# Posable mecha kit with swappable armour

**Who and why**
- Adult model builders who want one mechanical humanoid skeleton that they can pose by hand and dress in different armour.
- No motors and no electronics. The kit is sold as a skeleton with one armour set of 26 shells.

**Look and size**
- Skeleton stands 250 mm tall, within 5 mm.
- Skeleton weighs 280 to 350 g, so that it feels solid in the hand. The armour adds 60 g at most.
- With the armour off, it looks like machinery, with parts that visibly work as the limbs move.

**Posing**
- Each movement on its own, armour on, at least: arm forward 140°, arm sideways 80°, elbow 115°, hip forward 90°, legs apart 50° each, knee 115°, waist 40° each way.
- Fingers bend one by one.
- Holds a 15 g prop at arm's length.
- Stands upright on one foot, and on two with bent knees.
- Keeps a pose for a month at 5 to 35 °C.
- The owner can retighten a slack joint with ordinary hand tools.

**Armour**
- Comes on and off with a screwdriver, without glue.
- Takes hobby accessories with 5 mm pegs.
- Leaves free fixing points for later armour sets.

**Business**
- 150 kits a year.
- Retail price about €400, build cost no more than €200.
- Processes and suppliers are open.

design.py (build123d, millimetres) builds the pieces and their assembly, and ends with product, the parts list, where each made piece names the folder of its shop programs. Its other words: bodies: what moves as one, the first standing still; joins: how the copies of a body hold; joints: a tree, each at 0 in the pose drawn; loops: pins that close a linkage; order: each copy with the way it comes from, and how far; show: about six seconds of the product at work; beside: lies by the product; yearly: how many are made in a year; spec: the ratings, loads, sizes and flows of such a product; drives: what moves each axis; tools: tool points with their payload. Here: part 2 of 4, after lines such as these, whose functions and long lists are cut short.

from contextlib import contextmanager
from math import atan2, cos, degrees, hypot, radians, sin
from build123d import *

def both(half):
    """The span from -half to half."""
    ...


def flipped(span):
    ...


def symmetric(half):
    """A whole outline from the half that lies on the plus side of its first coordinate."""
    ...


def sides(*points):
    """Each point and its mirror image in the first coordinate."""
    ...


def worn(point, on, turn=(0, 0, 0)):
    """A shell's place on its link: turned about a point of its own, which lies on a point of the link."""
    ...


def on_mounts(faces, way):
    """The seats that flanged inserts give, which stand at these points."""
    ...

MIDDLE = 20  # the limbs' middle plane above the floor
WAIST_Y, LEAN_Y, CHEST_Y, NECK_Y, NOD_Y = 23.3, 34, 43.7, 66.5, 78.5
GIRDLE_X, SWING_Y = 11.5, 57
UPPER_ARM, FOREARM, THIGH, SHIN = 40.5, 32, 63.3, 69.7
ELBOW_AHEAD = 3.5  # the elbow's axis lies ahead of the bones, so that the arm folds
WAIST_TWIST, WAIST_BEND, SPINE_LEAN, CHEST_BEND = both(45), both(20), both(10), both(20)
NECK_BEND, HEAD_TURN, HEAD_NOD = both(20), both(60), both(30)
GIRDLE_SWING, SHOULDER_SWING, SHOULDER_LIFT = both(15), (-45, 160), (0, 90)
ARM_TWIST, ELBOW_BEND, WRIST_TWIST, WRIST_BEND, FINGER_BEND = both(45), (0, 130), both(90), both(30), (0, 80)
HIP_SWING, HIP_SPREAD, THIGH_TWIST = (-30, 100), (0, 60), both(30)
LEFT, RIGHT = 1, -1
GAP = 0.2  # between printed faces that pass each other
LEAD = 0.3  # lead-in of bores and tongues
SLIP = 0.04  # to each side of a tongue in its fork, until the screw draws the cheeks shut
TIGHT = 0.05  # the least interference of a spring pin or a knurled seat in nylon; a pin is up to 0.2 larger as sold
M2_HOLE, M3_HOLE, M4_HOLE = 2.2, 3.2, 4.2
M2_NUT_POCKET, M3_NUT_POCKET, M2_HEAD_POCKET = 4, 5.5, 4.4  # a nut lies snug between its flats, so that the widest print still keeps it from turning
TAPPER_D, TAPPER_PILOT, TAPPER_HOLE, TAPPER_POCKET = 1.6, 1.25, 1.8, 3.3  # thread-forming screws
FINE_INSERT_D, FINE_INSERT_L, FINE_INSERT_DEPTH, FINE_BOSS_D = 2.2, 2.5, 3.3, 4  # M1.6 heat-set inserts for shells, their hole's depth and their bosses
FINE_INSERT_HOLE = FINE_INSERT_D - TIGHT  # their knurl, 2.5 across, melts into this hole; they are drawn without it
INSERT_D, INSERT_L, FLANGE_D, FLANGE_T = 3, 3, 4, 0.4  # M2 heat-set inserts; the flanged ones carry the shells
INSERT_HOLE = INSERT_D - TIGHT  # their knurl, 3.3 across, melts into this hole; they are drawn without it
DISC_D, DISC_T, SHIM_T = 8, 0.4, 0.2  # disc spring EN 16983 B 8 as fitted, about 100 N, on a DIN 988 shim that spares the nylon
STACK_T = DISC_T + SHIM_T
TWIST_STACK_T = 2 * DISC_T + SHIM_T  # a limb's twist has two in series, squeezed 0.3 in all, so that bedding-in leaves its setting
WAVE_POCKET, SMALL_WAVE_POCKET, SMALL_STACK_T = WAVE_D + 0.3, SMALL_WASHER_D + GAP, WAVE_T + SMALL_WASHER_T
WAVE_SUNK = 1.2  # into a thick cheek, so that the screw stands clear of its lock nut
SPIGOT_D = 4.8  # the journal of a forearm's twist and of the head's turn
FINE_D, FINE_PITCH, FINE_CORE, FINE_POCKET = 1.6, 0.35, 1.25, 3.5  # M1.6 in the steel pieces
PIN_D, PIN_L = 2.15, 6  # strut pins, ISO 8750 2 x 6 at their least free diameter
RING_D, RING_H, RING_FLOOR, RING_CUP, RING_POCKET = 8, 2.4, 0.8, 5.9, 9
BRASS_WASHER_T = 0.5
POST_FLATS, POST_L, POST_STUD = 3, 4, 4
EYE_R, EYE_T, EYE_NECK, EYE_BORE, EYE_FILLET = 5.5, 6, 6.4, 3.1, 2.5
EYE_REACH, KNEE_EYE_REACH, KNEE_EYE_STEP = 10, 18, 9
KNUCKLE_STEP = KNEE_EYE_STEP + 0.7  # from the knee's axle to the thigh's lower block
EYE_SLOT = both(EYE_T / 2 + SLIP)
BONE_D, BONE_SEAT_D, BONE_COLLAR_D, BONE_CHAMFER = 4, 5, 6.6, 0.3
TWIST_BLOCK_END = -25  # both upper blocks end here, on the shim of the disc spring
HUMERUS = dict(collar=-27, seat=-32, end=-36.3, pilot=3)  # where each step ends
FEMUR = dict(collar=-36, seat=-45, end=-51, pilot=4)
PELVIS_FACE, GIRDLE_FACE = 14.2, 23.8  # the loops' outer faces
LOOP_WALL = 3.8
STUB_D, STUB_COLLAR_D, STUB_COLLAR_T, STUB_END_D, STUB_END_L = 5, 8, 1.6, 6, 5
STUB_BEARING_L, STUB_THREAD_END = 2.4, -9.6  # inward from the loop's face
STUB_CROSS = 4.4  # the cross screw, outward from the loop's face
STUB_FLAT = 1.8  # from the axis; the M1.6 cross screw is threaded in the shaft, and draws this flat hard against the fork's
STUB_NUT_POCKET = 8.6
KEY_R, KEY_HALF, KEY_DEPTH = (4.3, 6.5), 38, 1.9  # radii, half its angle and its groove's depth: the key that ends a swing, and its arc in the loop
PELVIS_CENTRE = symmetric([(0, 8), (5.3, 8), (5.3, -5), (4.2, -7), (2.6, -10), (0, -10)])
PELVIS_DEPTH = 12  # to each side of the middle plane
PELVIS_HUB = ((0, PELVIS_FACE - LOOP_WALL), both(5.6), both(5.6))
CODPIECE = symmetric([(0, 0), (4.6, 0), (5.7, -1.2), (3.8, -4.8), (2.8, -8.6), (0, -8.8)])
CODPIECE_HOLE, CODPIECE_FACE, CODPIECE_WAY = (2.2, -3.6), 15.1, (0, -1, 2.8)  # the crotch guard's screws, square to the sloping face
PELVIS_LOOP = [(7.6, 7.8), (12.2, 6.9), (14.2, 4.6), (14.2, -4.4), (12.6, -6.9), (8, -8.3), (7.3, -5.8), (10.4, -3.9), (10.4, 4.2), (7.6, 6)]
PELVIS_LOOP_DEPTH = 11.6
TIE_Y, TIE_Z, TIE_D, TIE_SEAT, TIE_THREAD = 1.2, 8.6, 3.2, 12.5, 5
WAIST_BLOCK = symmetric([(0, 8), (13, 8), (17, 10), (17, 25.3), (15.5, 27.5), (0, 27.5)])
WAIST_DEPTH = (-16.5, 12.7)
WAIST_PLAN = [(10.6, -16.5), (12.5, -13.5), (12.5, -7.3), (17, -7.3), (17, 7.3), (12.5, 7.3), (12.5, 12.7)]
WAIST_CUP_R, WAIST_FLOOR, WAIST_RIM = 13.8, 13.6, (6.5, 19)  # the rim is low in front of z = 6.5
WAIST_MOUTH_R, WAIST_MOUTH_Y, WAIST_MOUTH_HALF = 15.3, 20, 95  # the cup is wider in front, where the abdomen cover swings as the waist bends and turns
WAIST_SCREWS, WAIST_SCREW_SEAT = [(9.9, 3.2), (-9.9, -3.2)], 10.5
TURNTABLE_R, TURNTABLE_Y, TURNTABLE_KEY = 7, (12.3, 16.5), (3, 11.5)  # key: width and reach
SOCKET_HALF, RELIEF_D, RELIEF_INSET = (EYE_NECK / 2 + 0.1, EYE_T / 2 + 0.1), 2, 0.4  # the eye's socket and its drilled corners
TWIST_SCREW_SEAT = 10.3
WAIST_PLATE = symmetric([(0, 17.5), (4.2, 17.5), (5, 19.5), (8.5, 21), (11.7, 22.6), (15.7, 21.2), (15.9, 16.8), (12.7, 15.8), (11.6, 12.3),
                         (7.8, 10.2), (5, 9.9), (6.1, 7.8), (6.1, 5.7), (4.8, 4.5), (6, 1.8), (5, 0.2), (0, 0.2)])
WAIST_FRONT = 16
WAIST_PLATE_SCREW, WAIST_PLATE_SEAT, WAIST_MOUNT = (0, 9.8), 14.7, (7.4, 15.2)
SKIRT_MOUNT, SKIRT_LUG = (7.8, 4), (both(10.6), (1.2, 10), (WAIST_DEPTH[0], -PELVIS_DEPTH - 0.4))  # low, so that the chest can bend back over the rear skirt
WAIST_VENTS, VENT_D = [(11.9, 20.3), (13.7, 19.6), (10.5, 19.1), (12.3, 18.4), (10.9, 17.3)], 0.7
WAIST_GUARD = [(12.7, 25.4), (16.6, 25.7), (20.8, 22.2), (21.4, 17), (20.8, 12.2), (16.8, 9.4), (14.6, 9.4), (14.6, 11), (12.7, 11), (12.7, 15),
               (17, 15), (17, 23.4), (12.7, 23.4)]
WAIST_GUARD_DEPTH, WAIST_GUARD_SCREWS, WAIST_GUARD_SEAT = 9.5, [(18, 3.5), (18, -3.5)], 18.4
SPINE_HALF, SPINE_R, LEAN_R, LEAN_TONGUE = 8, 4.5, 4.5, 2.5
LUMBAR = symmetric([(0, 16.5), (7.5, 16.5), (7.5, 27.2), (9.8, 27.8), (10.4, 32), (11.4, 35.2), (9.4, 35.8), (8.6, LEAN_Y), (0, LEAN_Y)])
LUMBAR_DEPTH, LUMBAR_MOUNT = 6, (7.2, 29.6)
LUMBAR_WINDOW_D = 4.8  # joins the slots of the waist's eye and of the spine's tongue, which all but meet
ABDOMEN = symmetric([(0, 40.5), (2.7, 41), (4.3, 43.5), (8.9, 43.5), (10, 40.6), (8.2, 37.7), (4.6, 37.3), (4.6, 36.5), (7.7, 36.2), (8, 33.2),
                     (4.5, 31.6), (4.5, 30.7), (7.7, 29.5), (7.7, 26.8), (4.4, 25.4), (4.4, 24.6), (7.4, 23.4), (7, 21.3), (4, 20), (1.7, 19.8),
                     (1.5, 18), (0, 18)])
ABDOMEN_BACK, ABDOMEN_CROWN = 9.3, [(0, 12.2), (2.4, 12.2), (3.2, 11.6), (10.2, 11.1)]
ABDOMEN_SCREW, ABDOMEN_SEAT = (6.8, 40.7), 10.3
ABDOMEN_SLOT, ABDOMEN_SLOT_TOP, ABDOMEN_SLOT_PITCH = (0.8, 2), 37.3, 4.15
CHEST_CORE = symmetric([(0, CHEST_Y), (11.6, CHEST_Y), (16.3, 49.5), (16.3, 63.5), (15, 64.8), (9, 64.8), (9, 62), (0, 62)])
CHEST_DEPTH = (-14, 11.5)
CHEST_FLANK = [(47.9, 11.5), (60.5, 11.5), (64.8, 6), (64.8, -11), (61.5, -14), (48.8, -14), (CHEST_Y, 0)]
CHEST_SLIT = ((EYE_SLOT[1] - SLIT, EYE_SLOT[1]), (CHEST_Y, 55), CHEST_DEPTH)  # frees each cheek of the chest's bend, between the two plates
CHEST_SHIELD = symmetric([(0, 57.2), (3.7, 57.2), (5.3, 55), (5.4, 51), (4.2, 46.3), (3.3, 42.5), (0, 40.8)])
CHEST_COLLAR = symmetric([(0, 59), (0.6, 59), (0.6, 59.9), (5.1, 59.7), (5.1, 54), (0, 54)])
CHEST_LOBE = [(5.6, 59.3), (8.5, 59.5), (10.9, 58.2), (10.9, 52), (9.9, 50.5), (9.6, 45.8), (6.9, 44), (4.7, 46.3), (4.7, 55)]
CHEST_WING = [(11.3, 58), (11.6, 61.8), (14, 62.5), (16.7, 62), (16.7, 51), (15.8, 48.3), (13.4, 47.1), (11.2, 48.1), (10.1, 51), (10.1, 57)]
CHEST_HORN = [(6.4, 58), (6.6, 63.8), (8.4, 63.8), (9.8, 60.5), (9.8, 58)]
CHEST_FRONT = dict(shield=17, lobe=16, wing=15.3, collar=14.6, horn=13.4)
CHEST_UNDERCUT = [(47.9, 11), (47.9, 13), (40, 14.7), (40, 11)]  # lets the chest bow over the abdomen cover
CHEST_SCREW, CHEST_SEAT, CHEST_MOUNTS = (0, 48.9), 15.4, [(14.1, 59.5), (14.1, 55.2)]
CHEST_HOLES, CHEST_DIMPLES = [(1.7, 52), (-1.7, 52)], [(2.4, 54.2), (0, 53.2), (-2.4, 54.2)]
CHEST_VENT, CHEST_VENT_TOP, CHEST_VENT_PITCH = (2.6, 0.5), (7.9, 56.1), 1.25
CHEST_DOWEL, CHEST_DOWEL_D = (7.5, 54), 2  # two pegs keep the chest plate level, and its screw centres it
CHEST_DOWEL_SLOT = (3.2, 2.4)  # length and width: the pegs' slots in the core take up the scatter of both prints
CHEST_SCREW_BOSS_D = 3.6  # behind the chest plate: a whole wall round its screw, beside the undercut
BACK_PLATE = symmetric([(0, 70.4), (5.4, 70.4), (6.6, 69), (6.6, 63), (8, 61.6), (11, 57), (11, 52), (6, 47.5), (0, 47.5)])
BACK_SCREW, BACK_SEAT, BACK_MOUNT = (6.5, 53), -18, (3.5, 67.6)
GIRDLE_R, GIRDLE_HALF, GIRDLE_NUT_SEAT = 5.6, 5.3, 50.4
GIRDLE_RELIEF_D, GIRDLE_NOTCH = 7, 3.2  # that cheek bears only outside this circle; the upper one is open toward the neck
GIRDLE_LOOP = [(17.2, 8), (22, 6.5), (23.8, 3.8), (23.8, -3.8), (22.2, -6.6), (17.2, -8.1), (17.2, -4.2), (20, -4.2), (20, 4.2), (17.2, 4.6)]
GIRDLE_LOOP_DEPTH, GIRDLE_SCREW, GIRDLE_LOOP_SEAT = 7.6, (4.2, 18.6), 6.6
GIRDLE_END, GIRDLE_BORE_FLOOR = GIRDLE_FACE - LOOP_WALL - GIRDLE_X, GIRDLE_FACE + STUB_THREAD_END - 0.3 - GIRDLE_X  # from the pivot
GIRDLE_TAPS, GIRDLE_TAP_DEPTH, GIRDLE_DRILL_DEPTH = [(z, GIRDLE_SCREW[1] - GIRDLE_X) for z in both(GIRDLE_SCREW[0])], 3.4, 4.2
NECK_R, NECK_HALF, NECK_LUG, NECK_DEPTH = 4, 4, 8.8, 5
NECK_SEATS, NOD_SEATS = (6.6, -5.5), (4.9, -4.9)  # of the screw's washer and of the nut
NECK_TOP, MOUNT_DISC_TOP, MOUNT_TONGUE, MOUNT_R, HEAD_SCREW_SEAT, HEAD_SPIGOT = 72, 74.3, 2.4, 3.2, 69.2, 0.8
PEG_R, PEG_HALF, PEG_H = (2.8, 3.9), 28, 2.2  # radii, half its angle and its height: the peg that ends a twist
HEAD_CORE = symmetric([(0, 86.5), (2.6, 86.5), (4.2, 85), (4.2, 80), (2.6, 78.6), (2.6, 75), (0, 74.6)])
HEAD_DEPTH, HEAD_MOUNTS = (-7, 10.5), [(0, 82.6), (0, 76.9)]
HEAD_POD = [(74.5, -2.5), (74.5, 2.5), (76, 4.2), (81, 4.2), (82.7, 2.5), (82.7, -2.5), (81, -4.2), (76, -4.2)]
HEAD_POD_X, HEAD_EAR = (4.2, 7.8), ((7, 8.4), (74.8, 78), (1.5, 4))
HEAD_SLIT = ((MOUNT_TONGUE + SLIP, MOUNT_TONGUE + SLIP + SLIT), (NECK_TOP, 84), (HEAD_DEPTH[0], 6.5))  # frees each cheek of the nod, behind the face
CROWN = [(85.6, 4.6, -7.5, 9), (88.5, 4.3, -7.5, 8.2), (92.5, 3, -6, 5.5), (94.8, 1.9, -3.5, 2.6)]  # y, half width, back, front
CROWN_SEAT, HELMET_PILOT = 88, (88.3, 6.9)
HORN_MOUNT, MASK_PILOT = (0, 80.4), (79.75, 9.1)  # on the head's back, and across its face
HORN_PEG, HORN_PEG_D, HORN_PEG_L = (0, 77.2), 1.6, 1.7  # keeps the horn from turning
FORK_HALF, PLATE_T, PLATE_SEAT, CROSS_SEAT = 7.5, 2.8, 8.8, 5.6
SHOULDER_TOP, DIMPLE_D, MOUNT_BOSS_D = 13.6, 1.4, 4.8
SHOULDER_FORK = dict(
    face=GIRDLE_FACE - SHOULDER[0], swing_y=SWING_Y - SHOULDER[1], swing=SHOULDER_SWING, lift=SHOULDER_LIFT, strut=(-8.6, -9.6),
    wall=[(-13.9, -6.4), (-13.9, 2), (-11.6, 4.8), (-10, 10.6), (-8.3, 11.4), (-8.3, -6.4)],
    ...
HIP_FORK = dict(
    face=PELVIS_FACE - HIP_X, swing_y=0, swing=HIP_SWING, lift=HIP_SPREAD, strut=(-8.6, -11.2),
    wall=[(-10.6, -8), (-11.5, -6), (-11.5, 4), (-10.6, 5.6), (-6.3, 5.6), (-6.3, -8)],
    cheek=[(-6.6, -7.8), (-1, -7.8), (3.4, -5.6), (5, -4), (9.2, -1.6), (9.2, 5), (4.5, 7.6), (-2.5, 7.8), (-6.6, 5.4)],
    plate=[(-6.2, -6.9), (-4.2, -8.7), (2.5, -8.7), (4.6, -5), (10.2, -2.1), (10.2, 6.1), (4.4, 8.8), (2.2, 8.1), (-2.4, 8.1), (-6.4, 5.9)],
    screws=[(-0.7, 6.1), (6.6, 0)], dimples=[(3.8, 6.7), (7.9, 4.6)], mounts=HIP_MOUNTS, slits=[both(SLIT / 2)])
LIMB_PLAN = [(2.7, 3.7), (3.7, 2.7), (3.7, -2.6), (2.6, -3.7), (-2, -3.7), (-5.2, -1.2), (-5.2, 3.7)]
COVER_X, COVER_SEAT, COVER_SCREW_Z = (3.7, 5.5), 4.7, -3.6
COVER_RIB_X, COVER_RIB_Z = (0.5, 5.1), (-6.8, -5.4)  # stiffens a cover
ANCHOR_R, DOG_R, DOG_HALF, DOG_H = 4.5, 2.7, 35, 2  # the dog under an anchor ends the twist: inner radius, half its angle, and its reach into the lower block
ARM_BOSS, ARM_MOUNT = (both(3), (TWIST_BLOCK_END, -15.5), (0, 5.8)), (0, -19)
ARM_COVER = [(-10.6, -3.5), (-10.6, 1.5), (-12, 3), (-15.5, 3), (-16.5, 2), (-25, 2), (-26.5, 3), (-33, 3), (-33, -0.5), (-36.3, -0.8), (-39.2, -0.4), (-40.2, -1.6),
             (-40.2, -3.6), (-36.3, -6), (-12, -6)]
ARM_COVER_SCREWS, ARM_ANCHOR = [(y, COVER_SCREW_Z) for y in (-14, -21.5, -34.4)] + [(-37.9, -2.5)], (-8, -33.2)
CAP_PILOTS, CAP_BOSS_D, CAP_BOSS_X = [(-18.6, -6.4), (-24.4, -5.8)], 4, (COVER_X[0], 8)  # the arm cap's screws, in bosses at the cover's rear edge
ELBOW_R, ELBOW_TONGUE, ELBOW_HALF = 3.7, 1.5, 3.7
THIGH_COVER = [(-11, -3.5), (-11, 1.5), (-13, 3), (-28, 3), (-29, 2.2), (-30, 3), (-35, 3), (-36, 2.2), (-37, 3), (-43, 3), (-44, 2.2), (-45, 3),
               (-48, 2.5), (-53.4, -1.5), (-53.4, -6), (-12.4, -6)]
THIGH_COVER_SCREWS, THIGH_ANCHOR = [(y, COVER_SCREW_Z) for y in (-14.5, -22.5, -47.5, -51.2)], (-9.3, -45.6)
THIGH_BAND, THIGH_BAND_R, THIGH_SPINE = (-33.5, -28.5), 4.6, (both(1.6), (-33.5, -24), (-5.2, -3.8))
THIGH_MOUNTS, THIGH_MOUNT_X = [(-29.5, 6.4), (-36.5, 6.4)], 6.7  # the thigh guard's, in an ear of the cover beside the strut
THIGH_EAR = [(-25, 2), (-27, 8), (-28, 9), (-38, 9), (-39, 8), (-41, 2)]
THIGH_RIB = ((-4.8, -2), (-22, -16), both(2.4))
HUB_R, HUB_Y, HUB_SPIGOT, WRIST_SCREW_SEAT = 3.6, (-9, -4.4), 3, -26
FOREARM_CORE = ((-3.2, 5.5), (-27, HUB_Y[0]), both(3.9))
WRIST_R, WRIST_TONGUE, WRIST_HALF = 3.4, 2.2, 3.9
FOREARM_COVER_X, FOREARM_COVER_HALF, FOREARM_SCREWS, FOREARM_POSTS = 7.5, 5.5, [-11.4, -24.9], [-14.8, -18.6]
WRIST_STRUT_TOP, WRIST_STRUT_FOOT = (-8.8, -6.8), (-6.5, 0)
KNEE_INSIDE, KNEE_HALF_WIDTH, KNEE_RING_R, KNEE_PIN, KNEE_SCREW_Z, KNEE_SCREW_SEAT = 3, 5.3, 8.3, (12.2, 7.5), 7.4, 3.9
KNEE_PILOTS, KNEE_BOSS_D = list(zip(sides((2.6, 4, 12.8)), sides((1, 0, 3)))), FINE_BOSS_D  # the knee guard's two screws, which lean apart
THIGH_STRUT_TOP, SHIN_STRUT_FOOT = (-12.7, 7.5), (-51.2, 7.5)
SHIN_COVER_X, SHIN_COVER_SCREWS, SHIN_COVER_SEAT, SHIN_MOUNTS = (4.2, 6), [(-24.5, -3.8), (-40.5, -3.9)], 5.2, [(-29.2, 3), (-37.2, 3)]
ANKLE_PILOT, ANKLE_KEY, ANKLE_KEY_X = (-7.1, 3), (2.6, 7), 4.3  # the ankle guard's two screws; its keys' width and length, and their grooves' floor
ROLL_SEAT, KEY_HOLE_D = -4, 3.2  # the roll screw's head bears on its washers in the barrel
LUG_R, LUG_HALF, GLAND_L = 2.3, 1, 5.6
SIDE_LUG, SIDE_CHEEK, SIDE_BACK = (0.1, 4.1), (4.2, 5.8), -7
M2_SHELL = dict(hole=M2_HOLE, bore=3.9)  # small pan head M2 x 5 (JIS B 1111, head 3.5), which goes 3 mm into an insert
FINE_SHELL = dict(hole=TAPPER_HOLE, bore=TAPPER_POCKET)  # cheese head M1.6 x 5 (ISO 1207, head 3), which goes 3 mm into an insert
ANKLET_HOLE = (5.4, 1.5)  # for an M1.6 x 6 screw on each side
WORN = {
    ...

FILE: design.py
    "Knee guard": dict(place=worn((0, -0.6, 21.6), (0, 4, 22), (-40, 0, 0)), seats=KNEE_PILOTS, **FINE_SHELL),  # on the kneecap, its port ahead
    "Shin guard": dict(place=worn((0, 0, 0), (0, -35.6, 0)),  # alike for both legs, so it has posts in both flanks
                       seats=[seat for side in (LEFT, RIGHT) for seat in on_mounts([(side * SHIN_COVER_X[1], *at) for at in SHIN_MOUNTS], (side, 0, 0))], **M2_SHELL),
    "Ankle guard": dict(place=worn((0, *ANKLET_HOLE), (0, *ANKLE_PILOT), (-90, 0, 0))),
}

# Where they lie: x, y and the angle on the floor; of a pair, the left one first
SHELL_PLACES = {
    "Helmet": [(-36.8, 113.7, -10)], "Face mask": [(2.3, 129.5, -2)], "Horn": [(1.9, 120, -1)], "Back shell": [(46.4, 110, -2.5)],
    "Breastplate": [(1, -59, 0)], "Crotch guard": [(0.4, -32, -1)], "Front skirt": [(1, -105, 0)], "Rear skirt": [(1.3, -160, 1)],
    "Shoulder hood": [(95, 78.2, -92), (-95.3, 87.4, 78)], "Hand guard": [(119.9, -16.6, 23), (-113.3, -7.4, -19)],
    "Knee guard": [(102, -74.8, 13), (-115.2, -68.5, -10)], "Shin guard": [(136, -103.2, 16), (-147.4, -104.2, -12)],
    "Ankle guard": [(111.8, -144.7, 21), (-118.4, -140, -10)],
    "Arm cap left": [(77, 43, 45)], "Arm cap right": [(-82.5, 53, -44)], "Forearm guard left": [(106, 16, 0)], "Forearm guard right": [(-107.6, 28.7, 1.5)],
    "Hip guard left": [(103, -39, 9)], "Hip guard right": [(-126.8, -29, -11)], "Thigh guard left": [(147, -48, 0)], "Thigh guard right": [(-169.3, -55.7, 3)],
}


# ================================================================ features
PLANES = {"x": Plane.YZ, "y": Plane.ZX, "z": Plane.XY}
ADD, CUT, KEEP = Mode.ADD, Mode.SUBTRACT, Mode.INTERSECT
ORIGIN, FAR = (0, 0), 100
THROUGH = both(FAR)


def polar(centre, along, angle, across=0):
    """The point so far along a ray from centre, and so far to its left."""
    c, s = cos(radians(angle)), sin(radians(angle))
    return (centre[0] + along * c - across * s, centre[1] + along * s + across * c)


def inset(outline, by):
    """The outline with every edge moved inward."""
    turn = 1 if sum(a[0] * b[1] - b[0] * a[1] for a, b in zip(outline, outline[1:] + outline[:1])) > 0 else -1
    moved = []
    for before, point, after in zip(outline[-1:] + outline[:-1], outline, outline[1:] + outline[:1]):
        a, b = (Vector(point) - Vector(before)).normalized(), (Vector(after) - Vector(point)).normalized()
        mitre = Vector(-a.Y - b.Y, a.X + b.X) * (turn * by / (1 + a.dot(b)))
        moved.append((point[0] + mitre.X, point[1] + mitre.Y))
    return moved


def profile(axis, at, outline):
    with BuildSketch(PLANES[axis].offset(at)) as sketch:
        Polygon(*outline, align=None)
    return sketch.sketch


def pull(axis, sketch, span, mode=ADD):
    extrude(sketch, amount=span[1] - span[0], dir=PLANES[axis].z_dir, mode=mode)


def pad(axis, outline, span, bevel=(0, 0), mode=ADD):
    """An outline extruded along an axis, its edges bevelled at the near and the far end."""
    if not any(bevel):
        return pull(axis, profile(axis, span[0], outline), span, mode)
    levels = [(span[0], bevel[0]), (span[0] + bevel[0], 0), (span[1] - bevel[1], 0), (span[1], bevel[1])]
    loft([profile(axis, at, inset(outline, by)) for at, by in dict.fromkeys(levels)], ruled=True, mode=mode)


def block(box, edge=0, mode=ADD):
    with BuildPart() as body:
        with Locations(tuple((lo + hi) / 2 for lo, hi in box)):
            Box(*(hi - lo for lo, hi in box))
        if edge:
            chamfer(body.edges(), edge)
    add(body.part, mode=mode)


def boss(axis, centres, d, span, mode=ADD):
    with BuildSketch(PLANES[axis].offset(span[0])) as sketch:
        with Locations(*centres):
            Circle(d / 2)
    pull(axis, sketch.sketch, span, mode)


def holes(axis, centres, d, span=THROUGH):
    boss(axis, centres, d, span, CUT)


def stud(at, way, d, span, mode=ADD):
    """A cylinder along a slanted axis, with its span counted from the point at."""
    with BuildSketch(Plane(at, z_dir=way).offset(span[0])) as sketch:
        Circle(d / 2)
    extrude(sketch.sketch, amount=span[1] - span[0], dir=way, mode=mode)


def turned(outline):
    """A solid of revolution about z from an outline of (radius, z)."""
    with BuildPart() as body:
        with BuildSketch(Plane.XZ):
            Polygon(*outline, align=None)
        revolve(axis=Axis.Z)
    return body.part


def bores(axis, centres, d, mouth, end):
    """Holes from mouth to end, with a lead-in at the mouth."""
    way = 1 if end > mouth else -1
    tool = turned([(0, mouth), (d / 2 + LEAD, mouth), (d / 2, mouth + way * LEAD), (d / 2, end), (0, end)])
    add([PLANES[axis].location * Pos(*centre) * tool for centre in centres], mode=CUT)


def nut_pockets(axis, centres, span, flats=M2_NUT_POCKET):
    with BuildSketch(PLANES[axis].offset(span[0])) as sketch:
        with Locations(*centres):
            RegularPolygon(flats / 2, 6, major_radius=False)
    pull(axis, sketch.sketch, span, CUT)


def screw_seats(axis, centres, seat, way):
    """Clearance holes for the thread-forming screws, counterbored from the seat outward."""
    holes(axis, centres, TAPPER_HOLE, sorted((seat, seat - way * FAR)))
    holes(axis, centres, TAPPER_POCKET, sorted((seat, seat + way * FAR)))


def insert_seats(axis, centres, face, way, flange=0):
    """Holes for heat-set inserts in a face that looks that way; the flange may be sunk."""
    holes(axis, centres, INSERT_HOLE, sorted((face + way, face - way * (flange + INSERT_L + 0.4))))
    if flange:
        holes(axis, centres, FLANGE_D + GAP, sorted((face + way, face - way * flange)))


def fine_insert_bosses(centre, span):
    """On both flanks of a piece: a boss over that span of x, with a hole for an M1.6 insert in its outer end."""
    for way in (1, -1):
        boss("x", [centre], FINE_BOSS_D, sorted(way * x for x in span))
        holes("x", [centre], FINE_INSERT_HOLE, sorted((way * (span[1] - FINE_INSERT_DEPTH), way * FAR)))


def lug(axis, eye, root, span, r=LUG_R):
    """An arm from its root, round about the eye at its end."""
    angle = degrees(atan2(root[1] - eye[1], root[0] - eye[0]))
    length = hypot(root[0] - eye[0], root[1] - eye[1])
    with BuildSketch(PLANES[axis].offset(span[0])) as sketch:
        with BuildLine():
            Polyline(polar(eye, 0, angle, r), polar(eye, length, angle, r), polar(eye, length, angle, -r), polar(eye, 0, angle, -r))
            ThreePointArc(polar(eye, 0, angle, -r), polar(eye, -r, angle), polar(eye, 0, angle, r))
        make_face()
    pull(axis, sketch.sketch, span)


def keyhole(plane, r, neck, reach):
    """A disc with a neck along the plane's -y, blended with fillets that a cutter can make."""
    with BuildSketch(plane) as outline:
        Circle(r)
        with Locations((0, -reach / 2)):
            Rectangle(neck, reach)
        fillet(outline.vertices().filter_by_position(Axis.Y, -r, -1), EYE_FILLET)
    return outline.sketch


def sweep_room(axis, centre, toward, travel, half, span, near, far):
    """The room that a bar takes as it swings about centre through its travel.
    The bar points toward that angle, is 2 half wide, and reaches from near to far."""
    lo, hi = toward + travel[0], toward + travel[1]
    rim = [polar(centre, far, lo, -half), polar(centre, hypot(far, half), (lo + hi) / 2), polar(centre, far, hi, half)]
    with BuildSketch(PLANES[axis].offset(span[0])) as sketch:
        with BuildLine():
            ThreePointArc(*rim)
            if near:
                Polyline(rim[2], polar(centre, near, hi, half), polar(centre, near, hi))
                ThreePointArc(polar(centre, near, hi), polar(centre, near - GAP, (lo + hi) / 2), polar(centre, near, lo))
                Polyline(polar(centre, near, lo), polar(centre, near, lo, -half), rim[0])
            else:
                Polyline(*dict.fromkeys([rim[2], polar(centre, 0, hi, half), centre, polar(centre, 0, lo, -half), rim[0]]))
        make_face()
    return extrude(sketch.sketch, amount=span[1] - span[0], dir=PLANES[axis].z_dir, mode=Mode.PRIVATE)


def swept(axis, centre, toward, travel, half, span, near=0, far=FAR):
    """Cuts away that room, so that the faces which are left are the joint's two stops."""
    add(sweep_room(axis, centre, toward, travel, half, span, near, far), mode=CUT)


def sector(axis, toward, half, radii, span, centre=ORIGIN, mode=ADD):
    """A part of a ring, half degrees to each side of that angle: a stop key, or the groove in which it runs."""
    inner, outer = ([polar(centre, r, toward + way * half) for way in (-1, 0, 1)] for r in radii)
    with BuildSketch(PLANES[axis].offset(span[0])) as sketch:
        with BuildLine():
            ThreePointArc(*inner)
            ThreePointArc(*outer)
            Line(inner[0], outer[0])
            Line(inner[2], outer[2])
        make_face()
    pull(axis, sketch.sketch, span, mode)


def leaf(axis, centre, r, half):
    """A hinge's disc, with a lead-in round both faces."""
    add(PLANES[axis].location * Pos(*centre) * turned([(0, -half), (r - LEAD, -half), (r, LEAD - half), (r, half - LEAD), (r - LEAD, half), (0, half)]))


def tongue(axis, centre, r, half, bore, play=GAP, lead_in=True):
    """The middle leaf of a hinge, with room beside it for the cheeks."""
    for span in ((half, FAR), (-FAR, -half)):
        holes(axis, [centre], 2 * (r + play), span)
    if lead_in:
        leaf(axis, centre, r, half)
    else:
        boss(axis, [centre], 2 * r, both(half))
    holes(axis, [centre], bore)


def cheeks(axis, centre, r, inside, outside, bore, play=GAP):
    """The two outer leaves of a hinge, with room between them for the tongue."""
    boss(axis, [centre], 2 * r, both(outside))
    holes(axis, [centre], 2 * (r + play), both(inside))
    holes(axis, [centre], bore)


def wave_seat(axis, centre, face):
    """Sinks an M3 wave washer into a face that looks down the axis."""
    holes(axis, [centre], WAVE_POCKET, (-FAR, face + WAVE_SUNK))


def small_bolt_seats(axis, centre, seat, nut_seat):
    """For an M2 pivot: its head and wave washer on the plus side, its nut on the other."""
    holes(axis, [centre], SMALL_WAVE_POCKET, (seat, FAR))
    nut_pockets(axis, [centre], (-FAR, nut_seat))


def spigot(centre, face, length):
    """A journal under a hub. The hub's insert is melted in through it."""
    tip, r = face - length, SPIGOT_D / 2
    add(PLANES["y"].location * Pos(*centre) * turned([(0, tip), (r - LEAD, tip), (r, tip + LEAD), (r, face), (0, face)]))
    holes("y", [centre], INSERT_D + 0.4, (tip, face))
    insert_seats("y", [centre], face, -1)


def mirrored(piece):
    return mirror(piece, Plane.YZ)


# ================================================================ pelvis and waist
def make_pelvis():
    hub = (both(PELVIS_HUB[0][1]), *PELVIS_HUB[1:])
    with BuildPart() as pelvis:
        pad("z", PELVIS_CENTRE, both(PELVIS_DEPTH), (1.2, 0.8))
        block(hub, 1.1)
        pad("z", CODPIECE, (PELVIS_DEPTH - 2, WAIST_FRONT), (0, 1))
        pad("x", [(-1, WAIST_FRONT), (-9.5, WAIST_FRONT), (-9.5, PELVIS_DEPTH + 1)], THROUGH, mode=CUT)
        for x, y in sides(CODPIECE_HOLE):
            stud((x, y, CODPIECE_FACE), CODPIECE_WAY, FINE_INSERT_HOLE, (-FINE_INSERT_DEPTH, 1), CUT)
        for way in (1, -1):
            bores("x", [ORIGIN], STUB_NUT_POCKET, way * hub[0][1], way * (PELVIS_FACE + STUB_THREAD_END - 0.4))
        holes("x", [(TIE_Y, z) for z in both(TIE_Z)], TIE_D + 0.1)
        holes("y", [ORIGIN], KEY_HOLE_D)  # for the waist screw's key
        holes("y", WAIST_SCREWS, TAPPER_PILOT, (WAIST_SCREW_SEAT - 8.5, FAR))
    return pelvis.part


def swing_key_angle(travel):
    """The key's arc lies evenly about the loop's underside."""
    return 180 + sum(travel) / 2


def swing_bearing(face, travel):
    """In a loop: the stub shaft's bore, its disc spring's seat, and the arc in which the fork's key runs."""
    bores("x", [ORIGIN], STUB_D + GAP, face, face - LOOP_WALL)
    holes("x", [ORIGIN], DISC_D + 0.4, (face - LOOP_WALL - 0.1, face - LOOP_WALL + STACK_T))
    sector("x", 180, (travel[1] - travel[0]) / 2 + KEY_HALF, (KEY_R[0] - GAP, KEY_R[1] + GAP), (face - KEY_DEPTH, face + 1), mode=CUT)


def make_pelvis_loop():
    ties = [(TIE_Y, z) for z in both(TIE_Z)]
    with BuildPart() as loop:
        pad("z", PELVIS_LOOP, both(PELVIS_LOOP_DEPTH), (0.8, 0.8))
        block((PELVIS_HUB[0], both(PELVIS_HUB[1][1] + 0.1), both(PELVIS_HUB[2][1] + 0.1)), mode=CUT)
        swing_bearing(PELVIS_FACE, HIP_SWING)
        holes("x", ties, M2_HOLE, (PELVIS_HUB[0][1], FAR))
        holes("x", ties, M2_HEAD_POCKET, (TIE_SEAT, FAR))
    return loop.part


def waist_mouth():
    sector("y", 0, WAIST_MOUTH_HALF, (TURNTABLE_R, WAIST_MOUTH_R), (WAIST_MOUTH_Y, FAR), mode=CUT)


def make_waist_block():
    with BuildPart() as waist:
        pad("z", WAIST_BLOCK, WAIST_DEPTH, (1.2, 0))
        pad("y", [(v, u) for u, v in symmetric(WAIST_PLAN)], THROUGH, mode=KEEP)
        holes("y", [ORIGIN], 2 * WAIST_CUP_R, (WAIST_FLOOR, FAR))
        block((both(12.6), (WAIST_FLOOR, FAR), (WAIST_RIM[0], FAR)), mode=CUT)
        waist_mouth()
        holes("y", [ORIGIN], 2 * (TURNTABLE_R + GAP), (TURNTABLE_Y[0], FAR))
        swept("y", ORIGIN, 180, WAIST_TWIST, TURNTABLE_KEY[0] / 2, (TURNTABLE_Y[0], FAR), far=TURNTABLE_KEY[1] + 0.3)
        swept("y", ORIGIN, 180, WAIST_TWIST, TURNTABLE_KEY[0], (TURNTABLE_Y[0], FAR), far=TURNTABLE_R + 1.5)  # clears the key's fillets
        holes("y", [ORIGIN], M4_HOLE)
        bores("y", [ORIGIN], DISC_D + 0.4, WAIST_BLOCK[0][1], TWIST_SCREW_SEAT + STACK_T)
        screw_seats("y", WAIST_SCREWS, WAIST_SCREW_SEAT, 1)
        holes("z", [WAIST_PLATE_SCREW], TAPPER_PILOT, (6, FAR))
        holes("x", WAIST_GUARD_SCREWS, TAPPER_PILOT)
        block(SKIRT_LUG)
        insert_seats("z", sides(SKIRT_MOUNT), WAIST_DEPTH[0], -1)
    return waist.part

def socket_reliefs():
    return sides(*[(SOCKET_HALF[0] - RELIEF_INSET, x) for x in both(SOCKET_HALF[1] - RELIEF_INSET)])


def make_waist_turntable():
    """The face on which the waist turns. Its socket takes the neck of the waist's eye, and its key ends the twist."""
    socket = (WAIST_Y - EYE_REACH, FAR)
    with BuildPart() as table:
        pull("y", keyhole(Plane.XZ.offset(-TURNTABLE_Y[0]), TURNTABLE_R, *TURNTABLE_KEY), TURNTABLE_Y)
        block((both(SOCKET_HALF[1]), socket, both(SOCKET_HALF[0])), mode=CUT)
        holes("y", socket_reliefs(), RELIEF_D, socket)
        holes("y", [ORIGIN], M4_HOLE)
    return table.part


def make_waist_plate():
    with BuildPart() as plate:
        pad("z", WAIST_PLATE, (WAIST_DEPTH[1], WAIST_FRONT), (0, 0.5))
        for way in (1, -1):
            pad("y", [(WAIST_FRONT, way * 9.6), (WAIST_FRONT, way * 17), (WAIST_FRONT - 1.7, way * 17)], THROUGH, mode=CUT)
        block((both(4), (5.5, WAIST_BLOCK[0][1] - 0.1), (PELVIS_DEPTH + 0.1, WAIST_FRONT - 1)))  # keys under the waist block
        holes("z", sides(*WAIST_VENTS), VENT_D)
        insert_seats("z", sides(WAIST_MOUNT), WAIST_FRONT, 1)
        screw_seats("z", [WAIST_PLATE_SCREW], WAIST_PLATE_SEAT, 1)
    return plate.part


def make_waist_guard():
    flank = WAIST_BLOCK[2][0]
    with BuildPart() as guard:
        pad("z", WAIST_GUARD, both(WAIST_GUARD_DEPTH), (0.6, 0.6))
        block(((0, flank), THROUGH, both(7.4)), mode=CUT)
        for way in (1, -1):
            block(((flank - 1, flank + 2), (15, 20.8), sorted((way * (WAIST_GUARD_DEPTH - 1.2), way * FAR))), mode=CUT)
            pad("y", [(way * WAIST_GUARD_DEPTH, flank + 2), (way * WAIST_GUARD_DEPTH, 22), (way * 6.5, 22)], THROUGH, mode=CUT)
            pad("x", [(9, way * 5), (9, way * 10), (12, way * 10)], THROUGH, mode=CUT)
        waist_mouth()
        screw_seats("x", WAIST_GUARD_SCREWS, WAIST_GUARD_SEAT, 1)
    return guard.part


# ================================================================ spine and chest
def make_lumbar_link():
    waist, lean = (WAIST_Y, 0), (0, LEAN_Y)
    with BuildPart() as link:
        pad("z", LUMBAR, both(LUMBAR_DEPTH), (0.6, 0.6))
        swept("x", waist, 180, WAIST_BEND, 9, THROUGH, near=WAIST_Y - TURNTABLE_Y[1])
        swept("x", waist, 180, WAIST_BEND, EYE_R + GAP, EYE_SLOT)
        holes("x", [waist], 2 * (EYE_R + GAP), EYE_SLOT)
        block((EYE_SLOT, (0, WAIST_Y + 2.6), THROUGH), mode=CUT)
        holes("x", [waist], M3_HOLE)
        wave_seat("x", waist, BRASS_WASHER_T - SPINE_HALF)
        cheeks("z", lean, LEAN_R, LEAN_TONGUE + SLIP, LUMBAR_DEPTH, M3_HOLE)
        wave_seat("z", lean, -LUMBAR_DEPTH)
        holes("y", [ORIGIN], LUMBAR_WINDOW_D, (WAIST_Y, LEAN_Y))
        insert_seats("z", sides(LUMBAR_MOUNT), LUMBAR_DEPTH, 1)
    return link.part


def make_spine_link():
    lean, chest = (0, LEAN_Y), (CHEST_Y, 0)
    with BuildPart() as link:
        block((both(SPINE_HALF), (LEAN_Y, CHEST_Y), both(LUMBAR_DEPTH)))
        for x, y in sides(ABDOMEN_SCREW):
            block(((x - 2, x + 2), (y - 2.2, CHEST_Y), (4.8, ABDOMEN_BACK)))
        swept("z", lean, 270, (-90 - SPINE_LEAN[1], 90 + SPINE_LEAN[1]), 0, THROUGH)
        tongue("z", lean, LEAN_R, LEAN_TONGUE, M3_HOLE)
        tongue("x", chest, SPINE_R, EYE_T / 2, M3_HOLE)
        holes("z", sides(ABDOMEN_SCREW), TAPPER_PILOT, (0, FAR))
    return link.part


def make_abdomen_cover():
    crown = [(v, u) for u, v in symmetric(ABDOMEN_CROWN + [(ABDOMEN_CROWN[-1][0], 0), (0, 0)])]
    with BuildPart() as cover:
        pad("z", ABDOMEN, (ABDOMEN_BACK, FAR))
        pad("y", crown, (0, FAR), mode=KEEP)
        with BuildSketch():
            with Locations(*[(0, ABDOMEN_SLOT_TOP - k * ABDOMEN_SLOT_PITCH) for k in range(4)]):
                Rectangle(*ABDOMEN_SLOT)
        extrude(amount=FAR, mode=CUT)
        screw_seats("z", sides(ABDOMEN_SCREW), ABDOMEN_SEAT, 1)
    return cover.part


def make_chest_core():
    chest, neck = (CHEST_Y, 0), (NECK_Y, 0)
    slot = (SWING_Y - GIRDLE_HALF - SLIP, SWING_Y + GIRDLE_HALF + SLIP)
    with BuildPart() as core:
        pad("z", CHEST_CORE, CHEST_DEPTH)
        pad("x", CHEST_FLANK, THROUGH, mode=KEEP)
        block((both(2), (CHEST_SCREW[1] - 1.8, SWING_Y), (8, CHEST_DEPTH[1])))
        cheeks("x", chest, SPINE_R, EYE_SLOT[1], SPINE_HALF, M3_HOLE)
        holes("x", [chest], WAVE_POCKET, (SPINE_HALF - WAVE_SUNK, FAR))
        nut_pockets("x", [chest], (-FAR, WAVE_SUNK - SPINE_HALF), M3_NUT_POCKET)  # no spanner has room under the girdle
        for span in (CHEST_SLIT[0], flipped(CHEST_SLIT[0])):
            block((span, *CHEST_SLIT[1:]), mode=CUT)
        for way in (1, -1):
            pivot, out = (0, way * GIRDLE_X), way * 90
            lug("x", neck, (SWING_Y + 4, 0), sorted((way * (NECK_HALF + SLIP), way * NECK_LUG)), NECK_R)
            swept("y", pivot, out, GIRDLE_SWING, GIRDLE_R, slot)
            holes("y", [pivot], 2 * (GIRDLE_R + GAP), slot)
            swept("y", pivot, out, GIRDLE_SWING, 20, (0, FAR), near=GIRDLE_LOOP[0][0] - GIRDLE_X - 0.4)
            holes("y", [pivot], M2_HOLE, (0, FAR))
            holes("y", [pivot], SMALL_WAVE_POCKET, (SWING_Y, FAR))
            block((sorted((way * NECK_LUG, way * GIRDLE_X)), (SWING_Y, FAR), both(GIRDLE_NOTCH / 2)), mode=CUT)
            holes("y", [pivot], GIRDLE_RELIEF_D, (slot[0] - GAP, SWING_Y))
            nut_pockets("y", [pivot], (0, GIRDLE_NUT_SEAT))
        small_bolt_seats("x", neck, *NECK_SEATS)
        block((both(NECK_HALF + SLIP), (SWING_Y, NECK_Y - NECK_R - GAP), both(7)))
        holes("x", [neck], M2_HOLE, both(NECK_LUG))
        holes("z", [CHEST_SCREW], TAPPER_PILOT, (6.5, FAR))
        with BuildSketch(Plane.XY.offset(CHEST_DEPTH[1])):
            with Locations(*sides(CHEST_DOWEL)):
                SlotOverall(*CHEST_DOWEL_SLOT)
        extrude(amount=-2.2, mode=CUT)
        holes("z", sides(BACK_SCREW), TAPPER_PILOT, (-FAR, CHEST_DEPTH[0] + 4.5))
    return core.part


def make_chest_plate():
    back, front = CHEST_DEPTH[1], CHEST_FRONT
    vents = sides(*[(CHEST_VENT_TOP[0], CHEST_VENT_TOP[1] - k * CHEST_VENT_PITCH) for k in range(3)])
    with BuildPart() as plate:
        pad("z", CHEST_LOBE, (back, front["lobe"]), (0, 0.9))
        pad("z", CHEST_WING, (back, front["wing"]), (0, 0.6))
        pad("z", CHEST_HORN, (back, front["horn"]), (0, 0.5))
        mirror(about=Plane.YZ)
        pad("z", CHEST_COLLAR, (back, front["collar"]))
        pad("z", CHEST_SHIELD, (back, front["shield"]), (0, 0.9))
        pad("x", CHEST_UNDERCUT, both(10), mode=CUT)
        pad("x", [(46.5, front["shield"]), (40, front["shield"]), (40, front["lobe"] - 0.1)], THROUGH, mode=CUT)
        with BuildSketch(Plane.XY.offset(front["lobe"] - 0.6)):
            with Locations(*vents):
                Rectangle(*CHEST_VENT)
        extrude(amount=1, mode=CUT)
        holes("z", CHEST_HOLES, 0.9)
        holes("z", CHEST_DIMPLES, VENT_D, (front["shield"] - 0.6, FAR))
        boss("z", sides(CHEST_DOWEL), CHEST_DOWEL_D, (back - 1.8, back))
        boss("z", [CHEST_SCREW], CHEST_SCREW_BOSS_D, (back, CHEST_SEAT))
        holes("z", sides(*CHEST_MOUNTS), INSERT_HOLE)  # right through, as the wings are hardly thicker than an insert is long
        screw_seats("z", [CHEST_SCREW], CHEST_SEAT, 1)
    return plate.part


def make_back_plate():
    with BuildPart() as plate:
        pad("z", BACK_PLATE, (-MIDDLE, CHEST_DEPTH[0]), (1, 0))
        screw_seats("z", sides(BACK_SCREW), BACK_SEAT, -1)
        insert_seats("z", sides(BACK_MOUNT), -MIDDLE, -1, FLANGE_T)
    return plate.part


def make_girdle_block():
    """Steel, as the whole arm hangs on it. About the girdle's pivot."""
    with BuildPart() as girdle:
        lug("y", ORIGIN, (0, GIRDLE_END), both(GIRDLE_HALF), GIRDLE_R)
        bores("x", [ORIGIN], STUB_NUT_POCKET, GIRDLE_END, GIRDLE_BORE_FLOOR)
        holes("y", [ORIGIN], M2_HOLE)
        holes("y", GIRDLE_TAPS, FINE_D, (GIRDLE_HALF - GIRDLE_TAP_DEPTH, FAR))
        holes("y", GIRDLE_TAPS, FINE_CORE, (GIRDLE_HALF - GIRDLE_DRILL_DEPTH, FAR))
    return girdle.part


def make_girdle_loop():
    """About the swing axis, with x from the figure's middle."""
    with BuildPart() as loop:
        pad("z", GIRDLE_LOOP, both(GIRDLE_LOOP_DEPTH), (0.8, 0.8))
        block(((0, GIRDLE_FACE - LOOP_WALL), both(GIRDLE_HALF), both(GIRDLE_R + 0.1)), mode=CUT)
        swing_bearing(GIRDLE_FACE, SHOULDER_SWING)
        screws = [(z, GIRDLE_SCREW[1]) for z in both(GIRDLE_SCREW[0])]
        holes("y", screws, TAPPER_HOLE, (0, FAR))
        holes("y", screws, FINE_POCKET, (GIRDLE_LOOP_SEAT, FAR))
    return loop.part


# ================================================================ neck and head
def peg_arc(toward, travel, span, centre=ORIGIN):
    """The notch in a hub's rim in which a peg runs."""
    sector("y", toward, travel[1] + PEG_HALF, (PEG_R[0] - GAP, PEG_R[1] + 1), span, centre, CUT)


def make_neck_link():
    neck = (NECK_Y, 0)
    with BuildPart() as link:
        block((both(NECK_HALF), (NECK_Y - 6, NECK_Y + 2.6), both(NECK_DEPTH)), 0.6)
        boss("y", [ORIGIN], 2 * NECK_R - GAP, (NECK_Y, NECK_TOP))
        swept("x", neck, 180, NECK_BEND, 9, THROUGH, near=NECK_R + GAP)
        block((both(1.5), (NECK_Y + 0.6, NECK_Y + 3), (NECK_DEPTH - 0.8, FAR)), mode=CUT)
        holes("z", [(0, NECK_Y - 1.6)], 2.6, (NECK_DEPTH - 0.8, FAR))
        sector("y", 180, PEG_HALF, PEG_R, (NECK_TOP - 1, NECK_TOP + PEG_H))
        holes("y", [ORIGIN], M2_HOLE, (0, FAR))
        bores("y", [ORIGIN], SPIGOT_D + 0.1, NECK_TOP, NECK_TOP - HEAD_SPIGOT)
        holes("y", [ORIGIN], SMALL_WAVE_POCKET, (0, HEAD_SCREW_SEAT + SMALL_STACK_T))
        holes("x", [neck], M2_HOLE)
    return link.part


def make_head_mount():
    with BuildPart() as mount:
        boss("y", [ORIGIN], 2 * NECK_R, (NECK_TOP, MOUNT_DISC_TOP))
        lug("x", (NOD_Y, 0), (MOUNT_DISC_TOP - 0.5, 0), both(MOUNT_TONGUE), MOUNT_R - 0.4)
        peg_arc(180, HEAD_TURN, (NECK_TOP, NECK_TOP + PEG_H + 0.1))
        spigot(ORIGIN, NECK_TOP, HEAD_SPIGOT)
        holes("x", [(NOD_Y, 0)], M2_HOLE)
    return mount.part


def make_head_core():
    nod = (NOD_Y, 0)
    with BuildPart() as head:
        pad("x", HEAD_POD, (0, HEAD_POD_X[1]), (0, 0.6))
        block(HEAD_EAR, 0.3)
        mirror(about=Plane.YZ)
        pad("z", HEAD_CORE, HEAD_DEPTH, (0.8, 0.4))
        for span in (HEAD_SLIT[0], flipped(HEAD_SLIT[0])):
            block((span, *HEAD_SLIT[1:]), mode=CUT)
            boss("x", [nod], 2 * MOUNT_R, span)
        swept("x", nod, 180, HEAD_NOD, NECK_R + 0.3, both(HEAD_POD_X[0]), near=NOD_Y - MOUNT_DISC_TOP)
        swept("x", nod, 180, HEAD_NOD, MOUNT_R, both(MOUNT_TONGUE + SLIP))
        holes("x", [nod], 2 * MOUNT_R, both(MOUNT_TONGUE + SLIP))
        holes("x", [nod], M2_HOLE)
        small_bolt_seats("x", nod, *NOD_SEATS)
        insert_seats("z", HEAD_MOUNTS, HEAD_DEPTH[1], 1)
        insert_seats("z", [HORN_MOUNT], HEAD_DEPTH[0], -1)
        boss("z", [HORN_PEG], HORN_PEG_D, (HEAD_DEPTH[0] - HORN_PEG_L, HEAD_DEPTH[0] + 1))
        fine_insert_bosses(MASK_PILOT, (1.7, HEAD_POD_X[0]))
        holes("y", [ORIGIN], TAPPER_PILOT, (CROWN_SEAT - 5.5, FAR))
    return head.part


def make_crown():
    with BuildPart() as crown:
        for y, half, back, front in CROWN:
            with BuildSketch(PLANES["y"].offset(y)):
                with Locations(((back + front) / 2, 0)):
                    RectangleRounded(front - back, 2 * half, 0.6 * half)
        loft()
        fine_insert_bosses(HELMET_PILOT, (1.5, CROWN[0][1]))  # beside the helmet's keel
        pad("z", HEAD_CORE, THROUGH, mode=CUT)
        screw_seats("y", [ORIGIN], CROWN_SEAT, 1)
    return crown.part


# ================================================================ shoulder and hip forks
def large_fork(sizes):
    """Turns on its stub shaft, and squeezes a brass eye between its cheeks."""
    face, swing, eye = sizes["face"], (sizes["swing_y"], 0), sizes["strut"]
    wall_bottom = min(y for _, y in sizes["wall"])
    with BuildPart() as fork:
        pad("z", sizes["wall"], both(FORK_HALF), (0.6, 0.6))
        pad("z", sizes["cheek"], both(FORK_HALF))
        swept("z", ORIGIN, 270, sizes["lift"], EYE_NECK / 2, EYE_SLOT)
        swept("z", ORIGIN, 270, sizes["lift"], EYE_NECK / 2 + 0.6, EYE_SLOT, far=EYE_R)
        lug_way = 270 + sum(sizes["lift"]) / 2
        pad("z", [polar(ORIGIN, r, lug_way, way * (EYE_R + 0.1)) for r, way in ((0, -1), (FAR, -1), (FAR, 1), (0, 1))], EYE_SLOT, mode=CUT)
        holes("z", [ORIGIN], 2 * (EYE_R + GAP), EYE_SLOT)
        holes("z", [ORIGIN], M3_HOLE)
        wave_seat("z", ORIGIN, -FORK_HALF)
        lug("z", eye, (eye[0], wall_bottom + 1), SIDE_LUG)
        holes("z", [eye], TAPPER_PILOT)
        block(((eye[0] - 2.4, eye[0] + 2.2), (-FAR, eye[1] + 4.6), (SIDE_BACK + 1, 0)), mode=CUT)  # the rods' tips
        sector("x", swing_key_angle(sizes["swing"]), KEY_HALF, KEY_R, (face - KEY_DEPTH + GAP, face + STUB_COLLAR_T + 1.5), swing)
        mouth, floor = face + STUB_COLLAR_T, face + STUB_COLLAR_T + STUB_END_L + GAP
        bores("x", [swing], STUB_END_D + 0.1, mouth, floor)
        flat = [(STUB_FLAT + LEAD, mouth + GAP), (STUB_FLAT, mouth + GAP + LEAD), (STUB_FLAT, floor), (STUB_END_D / 2 + LEAD, floor), (STUB_END_D / 2 + LEAD, mouth + GAP)]
        pad("y", flat, (swing[0] - 2.6, swing[0] + 2.6))
        cross = [(face + STUB_CROSS, swing[0])]
        holes("z", cross, TAPPER_HOLE, (-STUB_END_D / 2 - 0.5, FAR))
        holes("z", cross, FINE_POCKET, (CROSS_SEAT, FAR))
        for span in ((EYE_T / 2, FAR), (-FAR, -EYE_T / 2)):
            holes("z", sizes["screws"], TAPPER_PILOT, span)
        for at, way in sizes["mounts"]:
            stud(at, way, MOUNT_BOSS_D, (-2, 0))
            stud(at, way, MOUNT_BOSS_D + 1.4, (0, 3), CUT)
            stud(at, way, INSERT_HOLE, (-INSERT_L - 0.4, 0), CUT)
        for span in sizes["slits"]:
            pad("z", [(-EYE_R, 0), (-EYE_R, FAR), (FAR, FAR), (FAR, -FAR), (0, -FAR), ORIGIN], span, mode=CUT)
    return fork.part


def fork_plate(sizes):
    top = FORK_HALF + PLATE_T
    with BuildPart() as plate:
        pad("z", sizes["plate"], (FORK_HALF, top), (0, 0.45))
        holes("z", [ORIGIN], RING_POCKET)
        screw_seats("z", sizes["screws"], PLATE_SEAT, 1)
        if sizes["dimples"]:
            holes("z", sizes["dimples"], DIMPLE_D, (top - 1.2, FAR))
    return plate.part


def make_shoulder_fork_left():
    return large_fork(SHOULDER_FORK)


def make_hip_fork_left():
    return large_fork(HIP_FORK)


def make_shoulder_plate_left():
    return fork_plate(SHOULDER_FORK)


def make_hip_plate_left():
    return fork_plate(HIP_FORK)


# ================================================================ upper arm and thigh
def cover_pilots(screws):
    holes("x", screws, TAPPER_PILOT, (-0.8, FAR))


def bone_socket(bone, top, twist):
    """In the lower block: the bore for the bone's pilot, and the arc in which the anchor's dog runs."""
    bores("y", [ORIGIN], bone["pilot"] + 0.1, top, bone["end"] - GAP)
    inner = DOG_R - GAP if bone["pilot"] < BONE_D else 1  # round a thick pilot no wall would be left
    sector("y", 270, twist[1] + DOG_HALF, (inner, 2 * ANCHOR_R), (top - DOG_H - 0.1, top + 1), mode=CUT)


def twist_block(screws):
    """The block that turns on a bone, pressed against the brass eye."""
    pad("y", LIMB_PLAN, (TWIST_BLOCK_END, -EYE_REACH), (0.4, 0.4))
    cover_pilots(screws[:2])


def bone_bore():
    bores("y", [ORIGIN], BONE_D + GAP, TWIST_BLOCK_END, 0)


def disc_spring_room():
    holes("y", [ORIGIN], DISC_D + 0.6, (TWIST_BLOCK_END - TWIST_STACK_T - 0.3, TWIST_BLOCK_END + 0.3))


def limb_cover(outline, screws):
    pad("x", outline, COVER_X, (0, 0.4))
    block((COVER_RIB_X, (min(y for y, z in screws if z == COVER_SCREW_Z) + 1, screws[0][0]), COVER_RIB_Z), 0.3)
    disc_spring_room()
    screw_seats("x", screws, COVER_SEAT, 1)


def strut_anchor(bone, eye, twist):
    """Pressed onto the bone. It carries the side strut's foot, and its dog ends the twist with square faces."""
    span = (bone["seat"], bone["collar"])
    with BuildPart() as anchor:
        boss("y", [ORIGIN], 2 * ANCHOR_R, span)
        swept("y", ORIGIN, 90, twist, 9, (-FAR, 0), near=COVER_X[0] - 0.15)
        sector("y", 270, DOG_HALF, (DOG_R, ANCHOR_R), (span[0] - 0.3 - DOG_H, span[0]))
        pad("z", [(-2, span[0] + 4), (-4.3, span[0] + 4), (-4.3, eye[1] + LUG_R), (eye[0], eye[1] + LUG_R), (eye[0], eye[1] - LUG_R),
                  (-6.4, eye[1] - 1.6), (-5.4, span[0]), (-2, span[0])], (SIDE_LUG[0], SIDE_LUG[1] - 1))
        boss("z", [eye], 2 * LUG_R, SIDE_LUG)
        holes("z", [eye], TAPPER_PILOT)
        bores("y", [ORIGIN], BONE_SEAT_D - TIGHT, span[1], span[0])
    return anchor.part


def make_upper_arm_block_left():
    with BuildPart() as arm:
        twist_block(ARM_COVER_SCREWS)
        block(ARM_BOSS, 0.7)
        holes("z", [ARM_MOUNT], INSERT_HOLE, (0, FAR))  # opens into the bone's bore
        bone_bore()
    return arm.part


def make_upper_arm_cover_left():
    with BuildPart() as cover:
        boss("x", CAP_PILOTS, CAP_BOSS_D, CAP_BOSS_X)
        limb_cover(ARM_COVER, ARM_COVER_SCREWS)
        holes("x", CAP_PILOTS, FINE_INSERT_HOLE, (CAP_BOSS_X[1] - FINE_INSERT_DEPTH, FAR))
    return cover.part


def make_arm_anchor_left():
    return strut_anchor(HUMERUS, ARM_ANCHOR, ARM_TWIST)

def make_elbow_fork_left():
    elbow, top = (-UPPER_ARM, ELBOW_AHEAD), HUMERUS["seat"] - 0.3
    with BuildPart() as fork:
        pad("y", LIMB_PLAN, (-UPPER_ARM, top), (0, 0.4))
        pad("x", [(top - 1, 0), (top - 1, 3.7), (elbow[0] + 4.6, 5.35), elbow, (elbow[0], 0)], both(ELBOW_HALF - 0.9))
        pad("x", [(elbow[0] - 1, -2.8), (elbow[0], -2.8), (elbow[0] + 3, -5.3), (elbow[0] - 1, -5.3)], THROUGH, mode=CUT)
        cheeks("x", elbow, ELBOW_R, ELBOW_TONGUE + SLIP, ELBOW_HALF, M3_HOLE)
        bone_socket(HUMERUS, top, ARM_TWIST)
        cover_pilots(ARM_COVER_SCREWS[2:])
    return fork.part


def make_thigh_block_left():
    with BuildPart() as thigh:
        twist_block(THIGH_COVER_SCREWS)
        block(THIGH_RIB, 0.6)
        block(THIGH_SPINE)
        boss("y", [ORIGIN], 2 * THIGH_BAND_R, THIGH_BAND)
        block(((2.6, FAR), THIGH_BAND, THROUGH), mode=CUT)
        holes("y", [ORIGIN], BONE_COLLAR_D + 2 * GAP, THIGH_BAND)
        holes("y", [ORIGIN], DISC_D + 0.4, (TWIST_BLOCK_END - TWIST_STACK_T - 0.3, TWIST_BLOCK_END))
        lug("x", THIGH_STRUT_TOP, (THIGH_STRUT_TOP[0], 3), both(LUG_HALF))
        holes("x", [THIGH_STRUT_TOP], PIN_D + GAP)
        bone_bore()
    return thigh.part


def make_thigh_cover_left():
    with BuildPart() as cover:
        pad("x", THIGH_EAR, COVER_X)
        boss("x", THIGH_MOUNTS, MOUNT_BOSS_D, (COVER_X[0], THIGH_MOUNT_X))
        limb_cover(THIGH_COVER, THIGH_COVER_SCREWS)
        holes("x", THIGH_MOUNTS, INSERT_HOLE)
    return cover.part


def make_thigh_anchor_left():
    return strut_anchor(FEMUR, THIGH_ANCHOR, THIGH_TWIST)


def make_thigh_knuckle_left():
    knee, top, bottom = (-THIGH, 0), FEMUR["seat"] - 0.3, KNUCKLE_STEP - THIGH
    with BuildPart() as knuckle:
        pad("y", LIMB_PLAN, (bottom, top), (0.4, 0.4))
        pad("x", [(bottom + 1, -EYE_NECK / 2), (bottom + 1, EYE_NECK / 2), (-THIGH, EYE_NECK / 2), (-THIGH, -EYE_NECK / 2)], (0, KNEE_INSIDE))
        boss("x", [knee], 2 * EYE_R, (0, KNEE_INSIDE))
        holes("x", [knee], M3_HOLE)
        bone_socket(FEMUR, top, THIGH_TWIST)
        cover_pilots(THIGH_COVER_SCREWS[2:])
    return knuckle.part


# ================================================================ forearm and hand
def make_elbow_link():
    """About the elbow's axis; the forearm turns on its hub."""
    axis = (-ELBOW_AHEAD, 0)
    with BuildPart() as link:
        boss("y", [axis], 2 * HUB_R, HUB_Y)
        pad("x", [ORIGIN, (0, -5.5), (HUB_Y[1] - 0.5, -ELBOW_AHEAD - 3), (HUB_Y[1] - 0.5, -0.4)], both(ELBOW_TONGUE))
        leaf("x", ORIGIN, ELBOW_R, ELBOW_TONGUE)
        holes("x", [ORIGIN], M3_HOLE)
        peg_arc(180, WRIST_TWIST, (HUB_Y[0], HUB_Y[0] + PEG_H + GAP), axis)
        spigot(axis, HUB_Y[0], HUB_SPIGOT)
    return link.part


def make_forearm_core_left():
    wrist = (0, -FOREARM)
    with BuildPart() as core:
        block(FOREARM_CORE, 0.5)
        lug("z", wrist, (0, FOREARM_CORE[1][0] + 1), both(WRIST_HALF), WRIST_R - GAP)
        block((THROUGH, (-FAR, WRIST_R + 0.4 - FOREARM), both(WRIST_TONGUE + SLIP)), mode=CUT)
        holes("z", [wrist], M2_HOLE)
        pad("z", [(-2, -9.6), (-3.8, -9.6), (-4.1, -5.6), (WRIST_STRUT_TOP[0], WRIST_STRUT_TOP[1] + LUG_R), (WRIST_STRUT_TOP[0], WRIST_STRUT_TOP[1] - LUG_R),
                  (-5.5, -8.5), (-4.8, -13.5), (-2, -15)], both(LUG_HALF))
        boss("z", [WRIST_STRUT_TOP], 2 * LUG_R, both(LUG_HALF))
        holes("z", [WRIST_STRUT_TOP], PIN_D + GAP)
        sector("y", 180, PEG_HALF, PEG_R, (HUB_Y[0] - 1, HUB_Y[0] + PEG_H))
        holes("y", [ORIGIN], M2_HOLE, (WRIST_SCREW_SEAT, 0))
        holes("y", [ORIGIN], SMALL_WAVE_POCKET, (-FAR, WRIST_SCREW_SEAT + SMALL_STACK_T))
        bores("y", [ORIGIN], SPIGOT_D + 0.1, HUB_Y[0], HUB_Y[0] - HUB_SPIGOT)
        holes("x", [(FOREARM_SCREWS[0], 0)], TAPPER_PILOT, (0, FAR))
        holes("x", [(FOREARM_SCREWS[1], 0)], FINE_INSERT_HOLE, (FOREARM_CORE[0][1] - FINE_INSERT_DEPTH, FAR))  # shared with the forearm guard
        holes("x", [(y, 0) for y in FOREARM_POSTS], 1.6, (FOREARM_COVER_X - POST_STUD - 1, FAR))
    return core.part
